Subject: Switch for our 24 V hydraulic power units

Hello,

We build small hydraulic power units for tail lifts and tippers. Each needs a sealed 24 V DC solenoid contactor, normally open, to connect the battery to the pump motor when the driver presses a button. We expect to take 200,000 a year.

It has to carry 150 A, and 350 A for about two seconds while the motor starts. The button circuit can supply at most 1.2 A. The contactor must close at 18 V, cold or after a full spell of work, and stay closed when the battery sags to 12 V. It is on for a quarter of the time at most, never longer than 30 seconds at once.

It sits beside the motor, whose round shell is 114 mm across. The shell has two tapped M6 holes on one level, 60 degrees apart, give or take 3. The contactor may stand up to 80 mm off the shell, and be 85 mm wide and 80 mm high, measured along the motor's axis. Please keep it under 450 g.

The battery and motor cables end in ring lugs for 5/16-24 UNF studs, up to 18 mm wide and 3 mm thick. Our fitters tighten these to 4.5 N m. The button wires have push-on receptacles for 6.35 x 0.8 mm blades. The button circuit, the cable circuit and the metal frame must stay insulated from each other.

The units ride under trucks, mounted any way up. They get dust, road salt and a hose, so we ask for IP65. A knock of 20 g for 11 ms must neither close the contactor nor damage its mounting.

We understand that your works has machining, casting, welding, cold heading, moulding, winding, presswork and plating, with the usual outside suppliers for springs, rubber, ceramics and fasteners.

Regards,
Purchasing, power units

## Design

## What the truck asks of the switch

- **Knock.** A 410 g unit at 20 g pulls with 0.41 × 20 × 9.81 = 80 N.
- **Weak supply.** Pull varies roughly with voltage squared. At 18 V only 56% of the 24 V pull is left, and a hot coil takes more.
- **Spanner.** I size the cable studs for 5.1 N m, above the fitters' 4.5 N m.
- **Dirt.** The moving parts must be inside a sealed shell.

## Contacts above the magnet

| Choice | Taken | Rejected, and why |
|---|---|---|
| Layout | Contacts above the magnet, 73.5 mm high | Side by side: 43 mm magnet + 26 mm disc + three 2 mm walls = 75 mm fits the 85 mm width, but the push needs a lever to reach the disc |
| Bridge | 26 mm disc | 12 mm bar: turned 90 degrees it reaches 6 mm from the axis, and the fixed contacts start at 9 mm. It needs a guide |
| Closing | Sprung disc, 1 mm overtravel | Rigid disc: heights scatter by about 0.3 mm, so either the contacts or the magnet would stay open |
| Wire | 0.30 mm | 0.25 mm: about 3.3 N at 18 V against a 3.7 N return spring. 0.35 mm in the same space: about 13.5 ohm and 1.8 A, too much without an economiser |
| Mounting | Steel floor and bracket in one | Plastic ears of the same section: 150 MPa, above glass-filled PBT's tensile strength of about 130 MPa; thicker ones would creep under the screws |

## 150 A through two studs and a disc

The inner heads of the copper studs are the fixed contacts. The disc rises 2.5 mm to bridge them, so the circuit opens at two gaps. The smallest copper section is the stud's thread root, about 35 mm²: 150 / 35 = 4.3 A/mm². The disc is 2 mm thick and has 37 mm² or more between the heads.

The overtravel spring presses the disc with 9 N at first touch and 14 N when closed, shared by two contacts. On release the plunger gains speed over 1 mm before the rod's retaining washer strikes the disc off.

## A magnet that starts across 3.5 mm and holds through the sag

The coil has 20 layers of 62 turns, about 100 m of wire and 25 ohm. It draws 24 / 25 = 0.96 A and gives about 1,200 ampere-turns.

Plunger and pole face each other with 45 degree cones. Open, they stand 3.65 mm apart along the axis, but the gap square to the cones is only 3.65 × cos 45 = 2.6 mm. I estimate 12 N of pull at the open gap and 38 N where the contacts meet, at 24 V.

Closed, the cones stay 0.15 mm apart and the plunger seats on the pole's flat rim, about 40 mm². The springs push back with 8.6 + 14.3 = 23 N, which needs about 1.2 T in that rim.

The return spring gives 3.7 N at rest, twelve times the weight of the 31 g moving parts. The plunger is hollow at its foot to keep that mass down.

## Closing the shell without cork in the stroke

Six rivets squeeze the gasket until floor, magnet seat, flux cup, flux washer and the housing's ribs are solid. The gasket goes from 2 to 1.5 mm and only seals; stroke and overtravel depend on hard parts. Each stud has an O-ring.

The stud heads sit in closed collars, which take the spanner's torque. At 5.1 N m a cable stud pulls with 5,100 / (0.2 × 7.94) = 3.2 kN, or 36 MPa on the 13.5 mm plastic boss under its washer. A forked barrier on the roof separates the terminals.

The plastic creeps all the same, and a loose lug at 150 A can start a fire. So each lug sits between two nuts, and its clamping doesn't pass through the boss. The fitter must hold the lower nut with a second spanner, or the upper one drives it down into the boss. The lower nut is brass: between steel washers, the lug's current would reach the copper stud through steel. Above the lower nut, a 3 mm lug, the 2 mm lock washer and the 4.8 mm upper nut take 9.8 mm. The stud gives them 11.9 mm; one 3 mm shorter would be 0.9 mm short. The barrier is 16 mm high, since at 11 mm it would end only 0.4 mm above the lifted lugs.

## Hanging it on the shell

The 2 mm floor turns up into a web and two curved ears of 57 mm radius. Open slots 8 mm wide take the M6 screws and their angular scatter. The bend is 28 mm wide: 80 × 35 / (28 × 2² / 6) = 150 MPa, without counting the dart struck into it. S355 yields at 355 MPa.

## Materials and processes at 200,000 a year

Every shaped piece can have its own tool.

| Piece | Material | Process and what it asks |
|---|---|---|
| Base with bracket | S355, zinc plated | Progressive die: one thickness, inside bend radii of 1.6 and 2 mm |
| Housing | PBT-GF30 V0 | Two-plate mould: 0.6 degree draft, everything along the axis |
| Bobbin | PBT-GF30 V0 | Mould with two slides; open slots for the leads |
| Magnet seat, bush | PBT-GF30 V0 | Two-plate moulds, no undercuts |
| Flux cup | DC01, zinc plated | Drawn twice, then pierced and trimmed |
| Flux washer | DC01, zinc plated | Compound die |
| Plunger; pole | C10C, nickel; zinc | Cold formed, hollows along the axis |
| Power studs | Copper | Cold headed, threads rolled |
| Coil studs | C10C, tin plated | Cold headed, threads rolled; tin for soldering |
| Rivets | C10C, zinc plated | Cold headed, hollow end rolled over |
| Push rod | Stainless 304 | Cold headed, tip spun over |
| Moving contact | Copper | Compound die, burr away from the contact face |
| Guide sleeve | Brass | Cut from 0.3 mm wall tube |
| Springs | Stainless 304 | Coiled and stress relieved |
| Winding | Enamelled copper | Wound on the bobbin |
| Blade tabs | Brass, tin plated | Progressive die |
| Gasket; label | Cork-rubber; PET film | Steel-rule die |

Nuts, washers, O-rings, the phenolic insulating washer and the coil tape are bought in standard sizes.

## Building it upside down

1. Press the coil studs into the bobbin, wind, solder the ends to the studs and tape.
2. Stake the pole in the flux washer. Put coil and washer into the cup and stake its two tabs.
3. Insert the sleeve, then the plunger with its rod, from below. Stack spring seat, overtravel spring, insulating washer, disc with bush and retaining washer; spin the rod's tip over.
4. Fit seals, power studs and their nuts to the housing.
5. Turn the housing over, drop in the return spring and lower the magnet in. Fit the coil studs' seals, washers, tabs and nuts.
6. Add magnet seat, gasket and base; set the rivets. Test, then stick on the label.

## Verdicts against the email

| Target | Verdict |
|---|---|
| 200,000 a year | Not shown yet: tooled processes throughout, but cycle times and the number of winding spindles are still to be worked out |
| 80 mm off the shell, 85 wide, 80 high | Met: 70.3, 75.5 and 73.5 mm |
| Under 450 g | Met as drawn: 410 g; the economiser must weigh less than the 40 g left |
| 150 A; 350 A for 2 s | To be tested: heating and contact wear |
| Coil at most 1.2 A | Met at 24 V: 0.96 A at 20 °C, 1.14 A at −20 °C; less when hot. **Missed** at a charging truck's 28 V and −20 °C: 1.33 A. An economiser potted into the button lead must cap it at 1.1 A |
| Closes at 18 V, cold | To be tested: estimated 15.6 V, about 17 V with overtravel 0.3 mm long |
| Closes at 18 V, hot | **Missed**: at 120 °C resistance is 1.39 times as high, and it needs 22 to 24 V |
| Holds at 12 V | To be tested: estimated release at 5.9 V cold, 8.2 V hot |
| Quarter duty, 30 s | To be tested: 23 W while on, 5.8 W on average |
| 20 g, stays open | To be tested: estimated travel 1.8 mm of the 2.5 mm gap, studs down |
| 20 g, mounting | Met for one knock along the axis: 150 MPa, or 1.8 × 150 = 270 MPa if the bracket rings, under S355's 355 MPa; knocks across it and fatigue to be tested |
| Any way up | Met: 3.7 N against 0.3 N of weight |
| IP65 | To be tested |
| Road salt | Zinc and tin plating on steel to be tested in salt spray; the large lock washers are only blackened and must change to stainless steel |
| Circuits and frame insulated | Met: at least 1 mm, at the insulating washer |
| Lugs and 4.5 N m | Met: 10.2 mm from stud axis to barrier dome, and the lug needs 9; at 5.1 N m the stud's root carries 3,200 / 35 = 91 MPa, about 120 with the twist, and cold-worked copper yields from about 200 MPa |
| Blades 6.35 x 0.8 mm | Met: drawn to that size, 11.5 mm long |
| Shell and M6 screws | Met: slots take an M6 screw from 26.5 degrees each side outward, and the holes lie at 28.5 to 31.5 |

What stays open:

- A coil strong enough to close hot at 18 V would draw more current or need more room. The coil must change to 0.35 mm wire, which at 120 °C needs 17 × 1.39 × (0.30 / 0.35)² = 17.4 V and 0.93 A. The economiser that caps its current must also cut it once the plunger has seated, so that the coil stays cooler, yet still hold at 12 V; if tests still miss 18 V, the customer must agree to the hot limit or relax one of those. The economiser's circuit and holding current are still to be worked out. Until then the coil keeps its 0.30 mm wire, since 0.35 mm alone would draw 1.8 A.
- Overtravel and gasket squeeze each scatter by about 0.3 mm, so overtravel runs from 0.7 to 1.3 mm. The IP65 test must include the smallest squeeze, 0.2 mm.
- The studs clamp on plastic, so the torque limit must be respected. It creeps all the same, so a stud can slacken in its boss, though not the lug between its nuts, if the lower one was held during tightening. The label must print both rules, and a hot creep test must show that a slack stud still seals.
- The bracket's fatigue life on a shaking motor is unproven. It must be worked out from the motor's vibration, which the customer has to give us; if it falls short, the base needs thicker sheet, and each 0.5 mm takes about 25 g of the 40 g left.

The model that follows doesn't yet have the coil of 0.35 mm wire, the economiser or the stainless lock washers, and can't be released without them.

design.py (build123d, millimetres) builds the pieces and their assembly, and ends with product, the parts list, where each made piece names the folder of its shop programs. Its other words: bodies: what moves as one, the first standing still; joins: how the copies of a body hold; joints: a tree, each at 0 in the pose drawn; flexible: thin and springy; stops: copies that meet at the end of a range; followers: pushed along until they touch; springs: their two ends; cables: drawn only; order: each copy with the way it comes from, and how far; show: about six seconds of the product at work; stands: false if it is held, hung or bolted down; mounted: what a wall, door or bench holds; set: formed after fitting; part_of: the larger machine; in_place: wound, tied or threaded where it sits; yearly: how many are made in a year; spec: the ratings, loads, sizes and flows of such a product.

FILE: design.py
"""Sealed DC solenoid contactor: 24 V intermittent coil, one normally open 150 A contact."""
from math import radians, tan

from build123d import *


UP = (Align.CENTER, Align.CENTER, Align.MIN)
DOWN = (Align.CENTER, Align.CENTER, Align.MAX)

# Base and bracket
sheet = 2
base_r, neck_w, neck_fillet = 33, 28, 2
web_x, web_w, web_bend_r = 36, 30, 2
dart_r, dart_depth = 2, 1  # a stiffening dart, struck into the bend from outside
ear_z, ear_h, ear_corner = 7, 36, 3
step_r, step_angle, step_flat = 1.6, 65, 2.1
saddle_r, saddle_start, saddle_arc, toe_l = 57, 22, 14.5, 3.5  # the ears lie on a 4.5 inch motor shell
slot_w, slot_arc = 8, 5.5  # for M6 or 1/4 inch screws; the round end is centred this many degrees along the saddle
window_w, window_h, window_r, window_dy, window_dz = 8, 6.5, 1, 17, 14

# Gasket and rivets
gasket_t, gasket_squeeze, gasket_hole = 2, 0.5, 3  # drawn free; the rivets squeeze it until the magnet is clamped between base and ribs
gasket_bore, gasket_notch_r, gasket_notch_x = 35, 4, 35  # the notch clears the dart
rivet_count, rivet_circle, rivet_start = 6, 29, 30  # evenly spaced
rivet_d, rivet_hole, rivet_bore, rivet_bore_depth = 2.5, 2.7, 1.6, 1.5
rivet_roll_d, rivet_roll_h, head_edge = 4.2, 0.9, 0.6
rivet_head_d, rivet_head_h = 5, 1

# Housing; the body's sizes hold at the roof
draft_angle = 0.6
housing_h, body_r, body_fillet = 49.5, 23.5, 1
wall, roof = 2, 3
lobe_x, lobe_w, lobe_r, lobe_blend = 27.4, 11.8, 3.2, 1.5
flange_r, flange_t, flange_edge = 32.5, 5, 0.5
relief_depth, rivet_boss_d = 3, 6  # the flange is cored out from below
gusset_offset, gusset_t, gusset_h, gusset_foot = 5, 1.6, 13, 29
barrier_l, barrier_t, barrier_h = 20.5, 1.7, 16
fork_l, fork_angle, fork_r, crotch_d = 11.5, 55, 5, 2.2
dome_d, dome_h, pad_d = 9.5, 9.5, 3.5
boss_d, boss_h = 13.5, 1.2
dome_bore = 6.6  # takes the return spring
rib_t, rib_r, rib_angle = 1.8, 16, 35  # four ribs seat the magnet, clear of the arcs
collar_h, collar_play = 3, 0.1  # a collar round each stud's head takes the spanner's 5.1 or 1.7 N m

# Terminals
power_y, power_d, power_pitch, power_l, power_hole = 15, 7.94, 1.058, 22.5, 8.1  # 5/16-24 UNF; long enough for a lug between two nuts
power_head_w, power_head_l, power_head_h, power_head_r = 18, 12, 4, 5.8
knurl_fit = 0.03  # of the studs' knurled seats in plastic; the knurls are drawn plain
power_neck_d, power_neck_l = power_hole + knurl_fit, 3.5  # pressed in, so that the stud stays even if its lower nut slackens
coil_x, coil_d, coil_pitch, coil_l, coil_hole = 21.5, 4.83, 0.794, 15, 5  # #10-32 UNF
coil_head_w, coil_head_h, coil_head_r, tail_d, tail_l, wrap_l = 7.6, 2.5, 1.2, 3.5, 8, 3
power_tip, coil_tip = 0.8, 0.5
power_plain, coil_plain = 4.5, 3  # left unthreaded
seal_cord, power_seal, coil_seal = 1, 8, 4.5
power_seal_seat, power_seal_depth = 10.7, 0.74  # squeezed under the head
coil_seal_seat, coil_seal_mouth, coil_seal_depth = 6.3, 6.9, 1.6  # squeezed on the plain shank under the flat washer, which leaves the whole head to bear
power_washer, power_lock, power_nut = (8.3, 14.3, 1.6), (8.1, 12.7, 2), (12.7, 4.8)  # bore, outside, height; across flats, height
coil_washer, coil_lock, coil_nut = (5.3, 10, 1), (5, 8.5, 1.2), (9.5, 3.2)
tab_w, tab_t, tab_eye_d, tab_root, tab_l = 6.35, 0.8, 9, 6, 11.5  # 6.35 x 0.8 quick-connect blade
tab_bend_r, tab_rise, tab_splay = 1, 45, 18
tab_chamfer, detent_d, detent_from_tip = 0.9, 1.7, 4
label_arc, label_h, label_t, label_corner, label_z, label_angle = 108, 13.5, 0.15, 0.6, 41.3, -100

# Magnet
stroke, overtravel, lead_in = 3.5, 1, 0.4
magnet_seat_d, magnet_seat_h = 34, 5.5
cup_d, cup_h, cup_t, cup_bend_r, cup_hole = 43, 26.5, 1.5, 3, 16.2
stake_w, stake_h, stake_depth, stake_play = 6, 1.2, 0.8, 0.1
notch_w, notch_depth, notch_r = 8, 4, 1.2  # in the cup's rim and the flux washer, for the bobbin's towers
flux_washer_t = 2.5
sleeve_d, sleeve_wall, sleeve_l = 16, 0.3, 29.5  # thin, since the flux crosses its wall
plunger_d, plunger_h, rod_seat_d, rod_seat_depth = 15.1, 17, 4.95, 7
hollow_d, hollow_depth = 9, 7  # lightens the plunger: the moving parts weigh 31 g, and a knock of 20 g leaves the contact open
pole_d, pole_bore, pole_spigot_d, pole_hole, pole_rim_d, pole_rim_h = plunger_d, 5.8, 12.4, 12.5, 13.8, 0.8
pole_pocket_d, pole_pocket_floor = 9.6, 6.5
nose_d, nose_tip_d, nose_h = 13, 7, 3  # the working faces are cones, for more pull at the open gap
nose_play = 0.15  # the cones stay apart: the plunger seats on the pole's flat rim, which holds it while the battery sags
bobbin_d, bobbin_bore, bobbin_tube_d, bobbin_foot, bobbin_top, bobbin_chamfer, bobbin_play = 35, 16.2, 18.8, 1.2, 2, 0.6, 0.2
tower_d, socket_d, socket_depth, tower_core_d, core_depth = 7.4, tail_d - knurl_fit, 5.5, 2.6, 10
lead_slot_w, lead_slot_depth = 1.4, 0.9
wire_d, layers, layer_turns, layer_rise, tape_t = 0.3, 20, 62, 0.35, 0.2  # 101 m of wire: 25 ohm, 1,200 ampere-turns at 24 V; 25% duty

# Contact stack
contact_d, contact_t, contact_hole = 26, 2, 6.5  # a disc: it bridges the heads however it is turned, and needs no guide
rod_d, stem_d, tip_d, rod_head_d, rod_head_h = 5, 4, 3, 4.2, 0.9
bush_d, bush_bore, bush_flange_d, bush_flange_t, bush_l = 6.6, 4.3, 10, 1.2, 1.9
spring_seat, insulator, retainer = (4.3, 9, 0.8), (4.3, 12, 1), (3.2, 9, 0.8)
contact_spring_d, contact_wire, contact_coils, contact_fitted, contact_free = 6.4, 0.8, 4, 10, 11.8  # 9 N open, 14 N closed
return_spring_d, return_wire, return_coils, return_free = 6, 0.7, 10, 17.6  # 3.7 N open, 8.6 N closed

# Heights above the floor
base_z = rivet_head_h
gasket_z = base_z + sheet
housing_z = gasket_z + gasket_t - gasket_squeeze
roof_z = housing_z + housing_h
ceiling_z = roof_z - roof
plunger_z = gasket_z + wall
cup_z = gasket_z + magnet_seat_h
bobbin_z = cup_z + cup_t
flux_washer_z = cup_z + cup_h
rib_z = flux_washer_z + flux_washer_t
tower_z = ceiling_z - coil_head_h - wrap_l
pole_z = plunger_z + plunger_h - nose_h + stroke
rod_z = plunger_z + plunger_h - rod_seat_depth
contact_z = ceiling_z - power_head_h - (stroke - overtravel) - contact_t
insulator_z = contact_z - insulator[2]
contact_spring_z = insulator_z - contact_fitted
seat_z = contact_spring_z - spring_seat[2]
retainer_z = contact_z + contact_t + bush_flange_t
return_spring_z = retainer_z + retainer[2]

slope = tan(radians(draft_angle))
armpit_r = (web_w - neck_w) / 2
rivet_grip = housing_z + flange_t - base_z
bobbin_h = flux_washer_z - bobbin_z - bobbin_play
winding_d = bobbin_tube_d + 2 * (wire_d + (layers - 1) * layer_rise)
winding_h = bobbin_h - bobbin_foot - bobbin_top
pole_h = flux_washer_z - pole_z
pole_cone_d, pole_cone_h = nose_d + nose_play * (nose_d - nose_tip_d) / nose_h, nose_h + nose_play
return_fitted = roof_z + dome_h - wall - return_spring_z
label_r = body_r + (housing_h - label_z) * slope
power_places = [(0, -power_y), (0, power_y)]
coil_places = [(-coil_x, 0), (coil_x, 0)]


def rivet_pattern():
    return PolarLocations(rivet_circle, rivet_count, rivet_start)


def body_outline(grow):
    """The round body with a lobe for each coil stud, larger all round by grow."""
    with BuildSketch() as outline:
        Circle(body_r + grow)
        RectangleRounded(2 * (lobe_x + grow), lobe_w + 2 * grow, lobe_r + grow)
        fillet(outline.vertices().sort_by_distance((0, 0, 0))[:4], lobe_blend - grow)
    return outline.sketch


def make_body(inset, height):
    """The drafted body, smaller all round by inset."""
    with BuildPart() as body:
        extrude(body_outline(housing_h * slope - inset), height, dir=(0, 0, 1))
        draft(body.faces().filter_by(Plane.XY, reverse=True), Plane.XY, draft_angle)
    return body.part


def make_gusset():
    """On the flange, running outward along x."""
    root = body_r - wall / 2
    with BuildPart() as gusset:
        with BuildSketch():
            with Locations((root, 0)):
                Rectangle(gusset_foot - root, gusset_t, align=(Align.MIN, Align.CENTER))
        with BuildSketch(Plane.XY.offset(gusset_h)):
            with Locations((root, 0)):
                Rectangle(wall / 4, gusset_t - 2 * gusset_h * slope, align=(Align.MIN, Align.CENTER))
        loft()
    return gusset.part


def make_barrier():
    """The forked wall that keeps the four cable lugs apart, with the return spring's dome in its middle."""
    with BuildPart() as fork:
        with BuildSketch():
            Rectangle(fork_l, barrier_t, align=(Align.MIN, Align.CENTER))
        extrude(amount=barrier_h, taper=draft_angle)
        fillet(fork.edges().group_by(Axis.Z)[-1].sort_by(Axis.X)[-1], fork_r)
    with BuildPart() as barrier:
        Cone(dome_d / 2, dome_d / 2 - dome_h * slope, dome_h, align=UP)
        fillet(barrier.edges().sort_by(Axis.Z)[-1], body_fillet)
        with BuildSketch():
            Rectangle(barrier_l, barrier_t)
            Circle(pad_d / 2)
        extrude(amount=barrier_h, taper=draft_angle)
        with PolarLocations(barrier_l / 2, 2):
            Cone(crotch_d / 2, crotch_d / 2 - barrier_h * slope, barrier_h, align=UP)
            with PolarLocations(0, 2, -fork_angle, 2 * fork_angle, endpoint=True):
                add(fork.part)
    return barrier.part


def make_collar(width, length, radius):
    """Hangs from the ceiling round a stud's head of these sizes."""
    with BuildPart() as collar:
        with BuildSketch():
            for grow, mode in ((collar_play + rib_t, Mode.ADD), (collar_play, Mode.SUBTRACT)):
                RectangleRounded(width + 2 * grow, length + 2 * grow, radius + grow, mode=mode)
        extrude(amount=-collar_h)
        chamfer(collar.faces().sort_by(Axis.Z)[0].inner_wires()[0].edges(), lead_in)
    return collar.part


def make_housing():
    ceiling = housing_h - roof
    gusset, barrier = make_gusset(), make_barrier()
    power_collar, coil_collar = make_collar(power_head_w, power_head_l, power_head_r), make_collar(coil_head_w, coil_head_w, coil_head_r)
    with BuildPart() as room:
        add(make_body(wall, ceiling))
        with BuildSketch(Plane.XY.offset(ceiling)):
            with PolarLocations(rib_r, 2, rib_angle):
                Rectangle(body_r - rib_r, rib_t, align=(Align.MIN, Align.CENTER))
            mirror(about=Plane.YZ)
        extrude(amount=rib_z - ceiling_z, taper=draft_angle, mode=Mode.SUBTRACT)
        for places, collar in ((power_places, power_collar), (coil_places, coil_collar)):
            with Locations(Plane.XY.offset(ceiling)), Locations(*places):
                add(collar, mode=Mode.SUBTRACT)
        with BuildSketch(Plane.XY.offset(ceiling)):
            Circle(dome_bore / 2)
        extrude(amount=roof + dome_h - wall, taper=draft_angle)
    with BuildPart() as housing:
        with BuildSketch():
            Circle(flange_r)
        extrude(amount=flange_t, taper=draft_angle)
        fillet(housing.edges().group_by(Axis.Z)[-1], flange_edge)
        add(make_body(0, housing_h))
        deck = housing.faces().filter_by(Plane.XY).sort_by(Axis.Z)
        fillet(deck[1].inner_wires()[0].edges() + deck[-1].edges(), body_fillet)
        with Locations((0, 0, flange_t)), PolarLocations(0, rivet_count, rivet_start), GridLocations(0, 2 * gusset_offset, 1, 2):
            add(gusset)
        with Locations((0, 0, housing_h)):
            add(barrier)
            with Locations(*power_places):
                Cylinder(boss_d / 2, boss_h, align=UP)
        add(room.part, mode=Mode.SUBTRACT)
        with BuildSketch() as relief:
            Circle(flange_r - wall)
            add(body_outline(housing_h * slope), mode=Mode.SUBTRACT)
            with rivet_pattern():
                Rectangle(2 * rivet_boss_d, rivet_boss_d, mode=Mode.SUBTRACT)
        extrude(amount=relief_depth, mode=Mode.SUBTRACT)
        with rivet_pattern():
            Cylinder(rivet_hole / 2, flange_t, align=UP, mode=Mode.SUBTRACT)
        with Locations(Plane.XY.offset(ceiling)), Locations(*power_places):
            Cylinder(power_hole / 2, roof + boss_h, align=UP, mode=Mode.SUBTRACT)
            Cylinder(power_seal_seat / 2, power_seal_depth, align=UP, mode=Mode.SUBTRACT)
        with Locations(Plane.XY.offset(housing_h)), Locations(*coil_places):
            CounterBoreHole(coil_hole / 2, coil_seal_seat / 2, coil_seal_depth, roof)
            Cone(coil_seal_seat / 2, coil_seal_mouth / 2, lead_in, align=DOWN, mode=Mode.SUBTRACT)
    return housing.part


def make_ear():
    """The +y half of the bracket's upper part: web, step and slotted saddle."""
    bend_r = step_r + sheet / 2
    with BuildPart() as ear:
        with BuildSketch(Plane.XY.offset(ear_z)):
            with BuildLine():
                web = Line((web_x - sheet / 2, 0), (web_x - sheet / 2, web_w / 2))
                out = JernArc(web @ 1, web % 1, bend_r, -step_angle)
                step = PolarLine(out @ 1, step_flat, direction=out % 1)
                back = JernArc(step @ 1, step % 1, bend_r, step_angle - saddle_start)
                heel = PolarLine(back @ 1, step_flat, direction=back % 1)
                saddle = JernArc(heel @ 1, heel % 1, saddle_r + sheet / 2, -saddle_arc)
                PolarLine(saddle @ 1, toe_l, direction=saddle % 1)
            trace(line_width=sheet)
        extrude(amount=ear_h)
        along = slot_arc / saddle_arc
        slot_end = saddle @ along + (0, 0, ear_z + ear_h / 2)
        with BuildSketch(Plane(slot_end, x_dir=saddle % along, z_dir=(saddle % along).cross(Vector(0, 0, 1)))):
            SlotCenterPoint((ear_h / 2, 0), (0, 0), slot_w)
        extrude(amount=slot_w, both=True, mode=Mode.SUBTRACT)
        fillet(ear.edges().filter_by(Plane.XY).filter_by(GeomType.LINE).sort_by(Axis.Y)[-4:], ear_corner)
    return ear.part


def make_dart(radius):
    """A round bar that lies across the bracket's bend at 45 degrees, on the dart's axis."""
    bend_h = web_bend_r + sheet
    with BuildPart() as dart:
        with Locations(Location((web_x - bend_h, 0, bend_h), (0, 45, 0))), Locations((bend_h - dart_depth + dart_r, 0)):
            Cylinder(radius, 4 * bend_h)
    return dart.part


def make_ridge():
    """What the dart raises inside the bend."""
    with BuildPart() as ridge:
        add(make_dart(dart_r + sheet))
        split(bisect_by=Plane.XY.offset(sheet))
        split(bisect_by=Plane.YZ.offset(web_x - sheet), keep=Keep.BOTTOM)
    return ridge.part


def make_base():
    bend_h = web_bend_r + sheet
    ear = make_ear()
    with BuildPart() as base:
        with BuildSketch() as plate:
            Circle(base_r)
            Rectangle(web_x, neck_w, align=(Align.MIN, Align.CENTER))
            fillet(plate.vertices().group_by(Axis.X)[-2], neck_fillet)
            split(bisect_by=Plane.YZ.offset(web_x - bend_h), keep=Keep.BOTTOM)
            with rivet_pattern():
                Circle(rivet_hole / 2, mode=Mode.SUBTRACT)
        extrude(amount=sheet)
        with BuildSketch(Plane.YZ.offset(web_x - bend_h)):
            Rectangle(neck_w, sheet, align=(Align.CENTER, Align.MIN))
        revolve(axis=Axis((web_x - bend_h, 0, bend_h), (0, -1, 0)), revolution_arc=90)
        with BuildSketch(Plane.YZ.offset(web_x - sheet)):
            with Locations((0, bend_h)):
                Rectangle(web_w, ear_z - bend_h, align=(Align.CENTER, Align.MIN))
                with GridLocations(web_w, 0, 2, 1):
                    SlotOverall(2 * (ear_z - bend_h), 2 * armpit_r, rotation=90, mode=Mode.SUBTRACT)
        extrude(amount=sheet)
        add(ear)
        mirror(ear, Plane.XZ)
        with BuildSketch(Plane.YZ.offset(web_x - sheet)):
            with Locations((0, ear_z + ear_h / 2)), GridLocations(window_dy, window_dz, 2, 2):
                RectangleRounded(window_w, window_h, window_r)
        extrude(amount=sheet, mode=Mode.SUBTRACT)
        add(make_ridge())
        add(make_dart(dart_r), mode=Mode.SUBTRACT)
    return base.part


def make_gasket():
    with BuildPart() as gasket:
        with BuildSketch():
            Circle(flange_r)
            Circle(gasket_bore / 2, mode=Mode.SUBTRACT)
            with rivet_pattern():
                Circle(gasket_hole / 2, mode=Mode.SUBTRACT)
            with Locations((gasket_notch_x, 0)):
                Circle(gasket_notch_r, mode=Mode.SUBTRACT)
        extrude(amount=gasket_t)
    return gasket.part


def make_rivet():
    """Semi-tubular, as set: head under the base, rolled end on the flange."""
    with BuildPart() as rivet:
        Cylinder(rivet_head_d / 2, rivet_head_h, align=DOWN)
        fillet(rivet.edges().sort_by(Axis.Z)[0], head_edge)
        Cylinder(rivet_d / 2, rivet_grip, align=UP)
        with Locations((0, 0, rivet_grip)):
            Cylinder(rivet_roll_d / 2, rivet_roll_h, align=UP)
        with Locations((0, 0, rivet_grip - rivet_bore_depth)):
            Cylinder(rivet_bore / 2, rivet_bore_depth + rivet_roll_h, align=UP, mode=Mode.SUBTRACT)
        fillet(rivet.edges().group_by(Axis.Z)[-1], head_edge)
    return rivet.part


def make_power_stud():
    """The underside of the head is the fixed contact."""
    with BuildPart() as stud:
        with BuildSketch():
            RectangleRounded(power_head_w, power_head_l, power_head_r)
        extrude(amount=-power_head_h)
        Cylinder(power_neck_d / 2, power_neck_l, align=UP)
        Cylinder(power_d / 2, power_l, align=UP)
        chamfer(stud.edges().sort_by(Axis.Z)[-1], power_tip)
    return stud.part


def make_coil_stud():
    """The knurled end of the tail is pressed into the bobbin; the wire is wrapped and soldered between tower and head."""
    with BuildPart() as stud:
        with BuildSketch():
            RectangleRounded(coil_head_w, coil_head_w, coil_head_r)
        extrude(amount=-coil_head_h)
        Cylinder(tail_d / 2, coil_head_h + tail_l, align=DOWN)
        Cylinder(coil_d / 2, coil_l, align=UP)
        chamfer(stud.edges().sort_by(Axis.Z)[-1], coil_tip)
        chamfer(stud.edges().sort_by(Axis.Z)[0], lead_in)
    return stud.part


def make_tab():
    hinge = Axis((tab_root, 0, tab_t + tab_bend_r), (0, -1, 0))
    with BuildPart() as tab:
        with BuildSketch():
            Circle(tab_eye_d / 2)
            Rectangle(tab_root, tab_w, align=(Align.MIN, Align.CENTER))
            Circle(coil_hole / 2, mode=Mode.SUBTRACT)
        extrude(amount=tab_t)
        revolve(tab.faces().sort_by(Axis.X)[-1], hinge, tab_rise)
        with BuildSketch(Plane(hinge.position).rotated((0, -tab_rise, 0)).offset(-tab_t - tab_bend_r)) as blade:
            Rectangle(tab_l, tab_w, align=(Align.MIN, Align.CENTER))
            chamfer(blade.vertices().group_by(Axis.X)[-1], tab_chamfer)
            with Locations((tab_l - detent_from_tip, 0)):
                Circle(detent_d / 2, mode=Mode.SUBTRACT)
        extrude(amount=tab_t)
    return tab.part


def make_label():
    with BuildPart() as label:
        with BuildSketch(Plane.XZ):
            with Locations((label_r + label_t / 2, 0)):
                Rectangle(label_t, label_h)
        revolve(axis=Axis.Z, revolution_arc=label_arc / 2)
        mirror(about=Plane.XZ)
        fillet(label.edges().sort_by(SortBy.LENGTH)[:4], label_corner)
    return label.part


def make_magnet_seat():
    """Lies on the base: its rings carry the flux cup, and its floor holds the sleeve in and stops the plunger clear of the steel."""
    with BuildPart() as seat:
        with BuildSketch(Plane.XZ):
            Rectangle((magnet_seat_d - wall) / 2, wall, align=Align.MIN)
            with Locations(((cup_hole + wall) / 2, 0), ((magnet_seat_d - wall) / 2, 0)):
                Trapezoid(wall, magnet_seat_h, 90 - draft_angle, align=(Align.CENTER, Align.MIN))
        revolve(axis=Axis.Z)
    return seat.part


def stake_outline(inside, outside, width):
    """Two pieces of a ring between these radii, at the front and the back."""
    with BuildSketch() as stakes:
        Circle(outside)
        Circle(inside, mode=Mode.SUBTRACT)
        Rectangle(width, 2 * cup_d, mode=Mode.INTERSECT)
    return stakes.sketch


def make_flux_cup(staked=True):
    """Mouth up. The flux washer lies on the rim, and two tabs are staked over it."""
    inside, outside = cup_d / 2 - cup_t, cup_d / 2
    shift = stake_depth if staked else 0
    with BuildPart() as cup:
        Cylinder(outside, cup_h, align=UP)
        fillet(cup.edges().sort_by(Axis.Z)[0], cup_bend_r + cup_t)
        offset(amount=-cup_t, openings=cup.faces().sort_by(Axis.Z)[-1])
        Hole(cup_hole / 2)
        with BuildSketch(Plane.YZ):
            with Locations((0, cup_h)):
                RectangleRounded(notch_w, 2 * notch_depth, notch_r)
        extrude(amount=cup_d, both=True, mode=Mode.SUBTRACT)
        for z, height, inward in ((cup_h, flux_washer_t, 0), (cup_h + flux_washer_t, stake_h, shift)):
            with BuildSketch(Plane.XY.offset(z)):
                add(stake_outline(inside - inward, outside - inward, stake_w))
            extrude(amount=height)
    return cup.part


def make_flux_washer():
    """Carries the pole. Its notches pass over the coil studs' heads and fit the cup's tabs."""
    with BuildPart() as washer:
        with BuildSketch():
            Circle(cup_d / 2)
            with Locations(*coil_places):
                RectangleRounded(notch_w, notch_w, notch_r, mode=Mode.SUBTRACT)
            add(stake_outline(cup_d / 2 - cup_t - stake_play, cup_d, stake_w + 2 * stake_play), mode=Mode.SUBTRACT)
            Circle(pole_hole / 2, mode=Mode.SUBTRACT)
        extrude(amount=flux_washer_t)
    return washer.part

def make_pole():
    """As staked: the rim is spread over the flux washer."""
    rim_z = pole_h + flux_washer_t
    with BuildPart() as pole:
        Cylinder(pole_d / 2, pole_h, align=UP)
        Cylinder(pole_spigot_d / 2, rim_z, align=UP)
        with Locations((0, 0, rim_z)):
            Cylinder(pole_rim_d / 2, pole_rim_h, align=UP)
        with Locations((0, 0, rim_z + pole_rim_h)):
            CounterBoreHole(pole_bore / 2, pole_pocket_d / 2, rim_z + pole_rim_h - pole_pocket_floor)
        Cone(pole_cone_d / 2, nose_tip_d / 2, pole_cone_h, align=UP, mode=Mode.SUBTRACT)
    return pole.part


def make_plunger():
    with BuildPart() as plunger:
        Cylinder(plunger_d / 2, plunger_h - nose_h, align=UP)
        chamfer(plunger.edges().sort_by(Axis.Z)[0], lead_in)
        with Locations((0, 0, plunger_h)):
            Cone(nose_d / 2, nose_tip_d / 2, nose_h, align=DOWN)
            Hole(rod_seat_d / 2, rod_seat_depth)
        Cylinder(hollow_d / 2, hollow_depth, align=UP, mode=Mode.SUBTRACT)
    return plunger.part

def make_rod():
    """Bottoms in the plunger; the tip is spun over the retaining washer."""
    # The foot's knurl is drawn plain
    with BuildPart() as rod:
        Cylinder(rod_d / 2, seat_z - rod_z, align=UP)
        chamfer(rod.edges().sort_by(Axis.Z)[0], lead_in)
        Cylinder(stem_d / 2, retainer_z - rod_z, align=UP)
        Cylinder(tip_d / 2, return_spring_z - rod_z, align=UP)
        with Locations((0, 0, return_spring_z - rod_z)):
            Cylinder(rod_head_d / 2, rod_head_h, align=UP)
        fillet(rod.edges().sort_by(Axis.Z)[-1], head_edge)
    return rod.part


def make_bobbin():
    """Two towers carry the coil studs. The winder lays each end of the wire in an open slot, under the top flange and up its tower."""
    bore, tube, rim = bobbin_bore / 2, bobbin_tube_d / 2, bobbin_d / 2
    bore_draft, flange_draft = bobbin_h / 2 * slope, rim * slope
    under_top, top, reach = bobbin_h - bobbin_top, tower_z - bobbin_z, coil_x + tower_d / 2
    with BuildPart() as bobbin:
        with BuildSketch(Plane.XZ):
            Polygon((bore, bobbin_h / 2), (bore + bore_draft, 0), (rim - bobbin_chamfer, 0), (rim, bobbin_chamfer / 2),
                    (rim, bobbin_foot - flange_draft), (tube, bobbin_foot), (tube, under_top), (rim, under_top + flange_draft),
                    (rim, bobbin_h), (bore + bore_draft, bobbin_h), align=None)
        revolve(axis=Axis.Z)
        with BuildSketch(Plane.XY.offset(bobbin_h)):
            SlotOverall(2 * reach, tower_d)
            Circle(rim - wall, mode=Mode.SUBTRACT)
        extrude(amount=flange_draft - bobbin_top)
        with Locations(Plane.XY.offset(bobbin_h)), Locations(*coil_places):
            Cone(tower_d / 2, tower_d / 2 - (top - bobbin_h) * slope, top - bobbin_h, align=UP)
        with Locations(Plane.XY.offset(top)), Locations(*coil_places):
            Cylinder(socket_d / 2, socket_depth, align=DOWN, mode=Mode.SUBTRACT)
            Cone(tower_core_d / 2 - core_depth * slope, tower_core_d / 2, core_depth, align=DOWN, mode=Mode.SUBTRACT)
        with BuildSketch(Plane.XY.offset(top)):
            with PolarLocations(reach, 2):
                Rectangle(2 * lead_slot_depth, lead_slot_w)
        extrude(amount=under_top - top, taper=draft_angle, mode=Mode.SUBTRACT)
        with BuildSketch(Plane.XY.offset(under_top)):
            with PolarLocations(reach, 2):
                Trapezoid(lead_slot_w, reach - tube, 90 - draft_angle, rotation=90, align=(Align.CENTER, Align.MIN))
        extrude(amount=lead_slot_depth, mode=Mode.SUBTRACT)
    return bobbin.part


def make_bush():
    """Pressed into the contact, flange up; it ends just short of the insulating washer, which the spring holds against the contact."""
    with BuildPart() as bush:
        Cylinder(bush_flange_d / 2, bush_flange_t, align=DOWN)
        Cylinder(bush_d / 2, bush_l, align=UP)
        Hole(bush_bore / 2)
    return bush.part


def make_ring(bore, outside, height):
    with BuildPart() as ring:
        Cylinder(outside / 2, height, align=UP)
        Hole(bore / 2)
    return ring.part


def make_contact():
    return make_ring(contact_hole, contact_d, contact_t)


def make_sleeve():
    return make_ring(sleeve_d - 2 * sleeve_wall, sleeve_d, sleeve_l)


def make_winding():
    return make_ring(bobbin_tube_d, winding_d, winding_h)


def make_tape():
    return make_ring(winding_d, winding_d + 2 * tape_t, winding_h)


def make_contact_spring():
    return make_ring(contact_spring_d - 2 * contact_wire, contact_spring_d, contact_fitted)


def make_return_spring():
    return make_ring(return_spring_d - 2 * return_wire, return_spring_d, return_fitted)


def make_lock_washer(bore, outside, height):
    """As pressed flat by its nut."""
    with BuildPart() as washer:
        add(make_ring(bore, outside, height))
        Box(outside, height / 4, height, align=(Align.MIN, Align.CENTER, Align.MIN), mode=Mode.SUBTRACT)
    return washer.part


def make_nut(thread, flats, height):
    with BuildPart() as nut:
        Cylinder(0.58 * flats, height, align=UP)
        chamfer(nut.edges().filter_by(GeomType.CIRCLE), 0.05 * flats, 0.085 * flats, reference=nut.faces().filter_by(GeomType.CYLINDER)[0])
        with BuildSketch():
            RegularPolygon(flats / 2, 6, major_radius=False)
        extrude(amount=height, mode=Mode.INTERSECT)
        Hole(thread / 2)
    return nut.part


def make_seal(bore):
    with BuildPart() as seal:
        Torus((bore + seal_cord) / 2, seal_cord / 2)
    return seal.part


if __name__ == "__main__":
    rivet, power_stud, coil_stud, tab = make_rivet(), make_power_stud(), make_coil_stud(), make_tab()
    brass_nut_z = roof_z + boss_h + power_washer[2]
    power_lock_z = brass_nut_z + power_nut[1]
    tab_z = roof_z + coil_washer[2]
    assembly = Compound(children=[
        Location((0, 0, base_z)) * make_base(),  # Base-1
        Location((0, 0, gasket_z)) * make_gasket(),  # Gasket-1
        Location((0, 0, housing_z)) * make_housing(),  # Housing-1
        *[Location((0, 0, base_z)) * place * rivet for place in rivet_pattern()],  # Rivet
        Location((0, 0, housing_z + label_z), (0, 0, label_angle)) * make_label(),  # Label-1
        *[Location((*at, ceiling_z)) * power_stud for at in power_places],  # Power stud
        *[Location((*at, ceiling_z + power_seal_depth / 2)) * make_seal(power_seal) for at in power_places],  # Power stud seal
        *[Location((*at, roof_z + boss_h)) * make_ring(*power_washer) for at in power_places],  # Large washer
        *[Location((*at, brass_nut_z)) * make_nut(power_d, *power_nut) for at in power_places],  # Large brass nut
        *[Location((*at, power_lock_z)) * make_lock_washer(*power_lock) for at in power_places],  # Large lock washer
        *[Location((*at, power_lock_z + power_lock[2]), (0, 0, turn)) * make_nut(power_d, *power_nut) for at, turn in zip(power_places, (0, 10))],  # Large nut
        *[Location((*at, ceiling_z)) * coil_stud for at in coil_places],  # Coil stud
        *[Location((*at, roof_z - coil_seal_depth + seal_cord / 2)) * make_seal(coil_seal) for at in coil_places],  # Coil stud seal
        *[Location((*at, roof_z)) * make_ring(*coil_washer) for at in coil_places],  # Small washer
        *[Location((*at, tab_z), (0, 0, side * tab_splay - 90)) * tab for at, side in zip(coil_places, (-1, 1))],  # Blade tab
        *[Location((*at, tab_z + tab_t), (0, 0, 90)) * make_lock_washer(*coil_lock) for at in coil_places],  # Small lock washer
        *[Location((*at, tab_z + tab_t + coil_lock[2]), (0, 0, 30)) * make_nut(coil_d, *coil_nut) for at in coil_places],  # Small nut
        Location((0, 0, gasket_z)) * make_magnet_seat(),  # Magnet seat-1
        Location((0, 0, cup_z)) * make_flux_cup(),  # Flux cup-1
        Location((0, 0, pole_z)) * make_pole(),  # Pole-1
        Location((0, 0, flux_washer_z)) * make_flux_washer(),  # Flux washer-1
        Location((0, 0, plunger_z)) * make_sleeve(),  # Guide sleeve-1
        Location((0, 0, bobbin_z)) * make_bobbin(),  # Bobbin-1
        Location((0, 0, bobbin_z + bobbin_foot)) * make_winding(),  # Winding-1
        Location((0, 0, bobbin_z + bobbin_foot)) * make_tape(),  # Tape wrap-1
        Location((0, 0, plunger_z)) * make_plunger(),  # Plunger-1
        Location((0, 0, rod_z)) * make_rod(),  # Push rod-1
        Location((0, 0, seat_z)) * make_ring(*spring_seat),  # Spring seat-1
        Location((0, 0, contact_spring_z)) * make_contact_spring(),  # Overtravel spring-1
        Location((0, 0, insulator_z)) * make_ring(*insulator),  # Insulating washer-1
        Location((0, 0, contact_z)) * make_contact(),  # Moving contact-1
        Location((0, 0, contact_z + contact_t), (180, 0, 0)) * make_bush(),  # Insulating bush-1
        Location((0, 0, retainer_z)) * make_ring(*retainer),  # Retaining washer-1
        Location((0, 0, return_spring_z)) * make_return_spring(),  # Return spring-1
    ])


def thread(male, d, pitch, start, end):
    return [{"male": male, "d": d, "pitch": pitch, "from": [0, 0, start], "to": [0, 0, end]}]


def put(*copies, way):
    """A step of assembly from above (1) or from below (-1)."""
    return {"put": list(copies), "from": [0, 0, way], "travel": 75}


def both(piece):
    return f"{piece}-1", f"{piece}-2"


def lead(side, start):
    """An end of the winding, from this radius along its slots to the tail of a coil stud."""
    x, z = coil_x + (tower_d - lead_slot_depth) / 2, bobbin_z + bobbin_h - bobbin_top + lead_slot_depth / 2
    return {"d": wire_d, "finish": "copper", "through": [
        ["frame", [side * start, 0, z], [side, 0, 0]],
        ["frame", [side * (x - lead_slot_depth), 0, z], [side, 0, 0]],
        ["frame", [side * x, 0, z + lead_slot_depth], [0, 0, 1]],
        ["frame", [side * x, 0, tower_z], [0, 0, 1]],
        ["frame", [side * (coil_x + tail_d / 2), 0, tower_z + wrap_l / 2], [-side, 0, 0]]]}


rivets = [f"Rivet-{n + 1}" for n in range(rivet_count)]
product = {
    "name": "Sealed DC solenoid contactor, 24 V",
    "yearly": 200000,
    "pieces": {
        "Base": {"folder": "base", "material": "structural steel S355", "finish": "zinc steel"},  # cold-forming strip S355MC
        "Gasket": {"folder": "gasket", "material": "cork", "finish": "#2e2420 rubber"},  # cork-rubber
        "Housing": {"folder": "housing", "material": "PBT-GF30 V0", "finish": "black plastic"},
        "Rivet": {"folder": "rivet", "material": "cold-heading steel C10C", "finish": "zinc steel", "set": True},
        "Label": {"folder": "label", "material": "PET", "finish": "white plastic", "flexible": True},
        "Power stud": {"folder": "power_stud", "material": "copper", "finish": "copper",
                       "threads": thread(True, power_d, power_pitch, power_plain, power_l)},
        "Coil stud": {"folder": "coil_stud", "material": "cold-heading steel C10C", "finish": "tin",
                      "threads": thread(True, coil_d, coil_pitch, coil_plain, coil_l)},
        "Blade tab": {"folder": "blade_tab", "material": "brass C260", "finish": "tin"},
        "Magnet seat": {"folder": "magnet_seat", "material": "PBT-GF30 V0", "finish": "#e6dfcc plastic"},
        "Flux cup": {"folder": "flux_cup", "material": "steel DC01", "finish": "zinc steel", "set": True},
        "Pole": {"folder": "pole", "material": "cold-heading steel C10C", "finish": "zinc steel", "set": True},
        "Flux washer": {"folder": "flux_washer", "material": "steel DC01", "finish": "zinc steel"},
        "Guide sleeve": {"folder": "guide_sleeve", "material": "brass C260", "finish": "brass"},
        "Bobbin": {"folder": "bobbin", "material": "PBT-GF30 V0", "finish": "#e6dfcc plastic"},
        "Plunger": {"folder": "plunger", "material": "cold-heading steel C10C", "finish": "nickel"},
        "Push rod": {"folder": "push_rod", "material": "stainless steel 304", "finish": "stainless steel", "set": True},
        "Overtravel spring": {"folder": "overtravel_spring", "material": "stainless steel 304", "finish": "stainless steel"},
        "Return spring": {"folder": "return_spring", "material": "stainless steel 304", "finish": "stainless steel"},
        "Insulating bush": {"folder": "insulating_bush", "material": "PBT-GF30 V0", "finish": "#e6dfcc plastic"},
        "Moving contact": {"folder": "moving_contact", "material": "copper", "finish": "copper"},
        "Winding": {"folder": "winding", "material": "copper", "finish": "copper"},  # with class H enamel
        "Tape wrap": {"bought": "polyester insulating tape 22 mm", "material": "PET", "finish": "yellow plastic", "grams": 0.6},
        "Spring seat": {"bought": "ISO7089 M4"},
        "Insulating washer": {"bought": "large insulating washer DIN 9021, size 4", "material": "phenolic laminate", "finish": "#7a4a28 plastic"},
        "Retaining washer": {"bought": "large washer ISO 7093, size 3", "material": "steel", "finish": "zinc steel"},
        "Power stud seal": {"bought": "ORING 8x1", "material": "rubber NBR"},
        "Coil stud seal": {"bought": "ORING 4.5x1", "material": "rubber NBR"},
        "Large washer": {"bought": "flat washer AN960-516, 5/16 inch", "material": "steel", "finish": "zinc steel"},
        "Large brass nut": {"bought": "brass hex jam nut 5/16-24 UNF", "material": "brass C260", "finish": "brass",
                            "threads": thread(False, power_d, power_pitch, 0, power_nut[1])},
        "Large lock washer": {"bought": "split lock washer DIN 7980, size 8", "material": "spring steel", "finish": "blackened steel"},
        "Large nut": {"bought": "hex jam nut 5/16-24 UNF", "material": "steel", "finish": "zinc steel",
                      "threads": thread(False, power_d, power_pitch, 0, power_nut[1])},
        "Small washer": {"bought": "ISO7089 M5"},
        "Small lock washer": {"bought": "split lock washer ASME B18.21.1, #10 regular", "material": "spring steel", "finish": "zinc steel"},
        "Small nut": {"bought": "hex nut #10-32 UNF", "material": "steel", "finish": "zinc steel",
                      "threads": thread(False, coil_d, coil_pitch, 0, coil_nut[1])},
    },
    "bodies": {
        "frame": ["Base-1"],
        "armature": ["Plunger-1", "Push rod-1", "Spring seat-1", "Retaining washer-1", "Return spring-1"],
        "contact": ["Moving contact-1", "Insulating bush-1", "Insulating washer-1"],
    },
    "joins": [
        *[[name, "Housing-1", "stake"] for name in rivets],
        ["Label-1", "Housing-1", "glue"],
        *[[name, "Housing-1", "press"] for name in both("Power stud")],
        *[[name, "Bobbin-1", "press"] for name in both("Coil stud")],
        ["Pole-1", "Flux washer-1", "stake"],
        ["Flux cup-1", "Flux washer-1", "stake"],
        ["Winding-1", "Bobbin-1", "linked"],
        ["Tape wrap-1", "Winding-1", "glue"],
        ["Push rod-1", "Plunger-1", "press"],
        ["Insulating bush-1", "Moving contact-1", "press"],
        ["Push rod-1", "Retaining washer-1", "stake"],
    ],
    "joints": [
        {"name": "pull", "type": "slide", "on": "frame", "moves": "armature", "at": [0, 0, plunger_z], "axis": [0, 0, 1], "range": [0, stroke]},
        {"name": "overtravel", "type": "slide", "on": "armature", "moves": "contact", "at": [0, 0, contact_z], "axis": [0, 0, -1], "range": [0, overtravel]},
    ],
    "stops": [
        {"joint": "pull", "at": 0, "between": ["Plunger-1", "Magnet seat-1"]},
        {"joint": "pull", "at": stroke, "between": ["Plunger-1", "Pole-1"]},
        {"joint": "overtravel", "at": 0, "between": ["Insulating bush-1", "Retaining washer-1"]},
    ],
    "followers": [{"joint": "overtravel", "between": ["Moving contact-1", "Power stud-1"], "toward": -1}],
    "springs": [
        {"copy": "Overtravel spring-1", "from": ["armature", [0, 0, contact_spring_z]], "to": ["contact", [0, 0, contact_spring_z + contact_fitted]]},
        {"copy": "Return spring-1", "from": ["armature", [0, 0, return_spring_z]], "to": ["frame", [0, 0, return_spring_z + return_fitted]]},
    ],
    "cables": [lead(1, bobbin_tube_d / 2), lead(-1, winding_d / 2)],  # start and finish, soldered to the tails as the coil leaves the winder
    "order": [
        {"group": "coil", "steps": [
            {"put": ["Bobbin-1"]}, put(*both("Coil stud"), way=1),
            {"put": ["Winding-1"], "in_place": "wound"}, {"put": ["Tape wrap-1"], "in_place": "wound"}]},
        {"group": "pole plate", "steps": [{"put": ["Flux washer-1"]}, put("Pole-1", way=-1)]},
        {"group": "armature", "steps": [{"put": ["Plunger-1"]}, put("Push rod-1", way=1)]},
        {"group": "disc", "steps": [{"put": ["Moving contact-1"]}, put("Insulating bush-1", way=1)]},
        {"group": "magnet", "steps": [
            {"put": ["Flux cup-1"]},
            *[put(name, way=1) for name in ("@coil", "@pole plate")],
            *[put(name, way=-1) for name in ("Guide sleeve-1", "@armature")],
            *[put(name, way=1) for name in ("Spring seat-1", "Overtravel spring-1", "Insulating washer-1", "@disc", "Retaining washer-1")]]},
        {"put": ["Housing-1"]},
        put(*both("Power stud seal"), way=-1),
        put(*both("Power stud"), way=-1),
        *[put(*both(piece), way=1) for piece in ("Large washer", "Large brass nut", "Large lock washer", "Large nut")],
        put("Return spring-1", way=-1),
        put("@magnet", way=-1),  # the lobes steer the coil studs to their holes
        put(*both("Coil stud seal"), way=1),  # down a thimble that covers the thread
        *[put(*both(piece), way=1) for piece in ("Small washer", "Blade tab", "Small lock washer", "Small nut")],
        put("Magnet seat-1", way=-1),
        put("Gasket-1", way=-1),
        put("Base-1", way=-1),
        put(*rivets, way=-1),
        {"put": ["Label-1"], "from": [0, -1, 0], "travel": 30},
    ],
    "show": [
        {"move": {"pull": stroke}, "seconds": 1}, {"move": {"pull": stroke}, "seconds": 1}, {"move": {"pull": 0}, "seconds": 1},
        {"move": {"pull": stroke}, "seconds": 1}, {"move": {"pull": stroke}, "seconds": 1}, {"move": {"pull": 0}, "seconds": 1},
    ],
    "mounted": ["Base-1"],
    "stands": False,
    "part_of": "hydraulic power unit",  # which brings the fuses, the cable lugs, which go under the large lock washers, and the mounting screws
    "spec": {"volts": 24, "watts": 23, "grams": 410,
             # The motor is the electromagnet: 12 N across the open gap, 38 N where the contact makes
             "work": [{"drive": "pull", "by": "motor", "out": "overtravel", "travel": overtravel, "newtons": 14, "rated": 38}],
             "loads": [{"on": "Housing-1", "newtons": 80, "way": [0, 0, -1], "at": [0, 0, roof_z]}]},  # a knock of 20 g
}
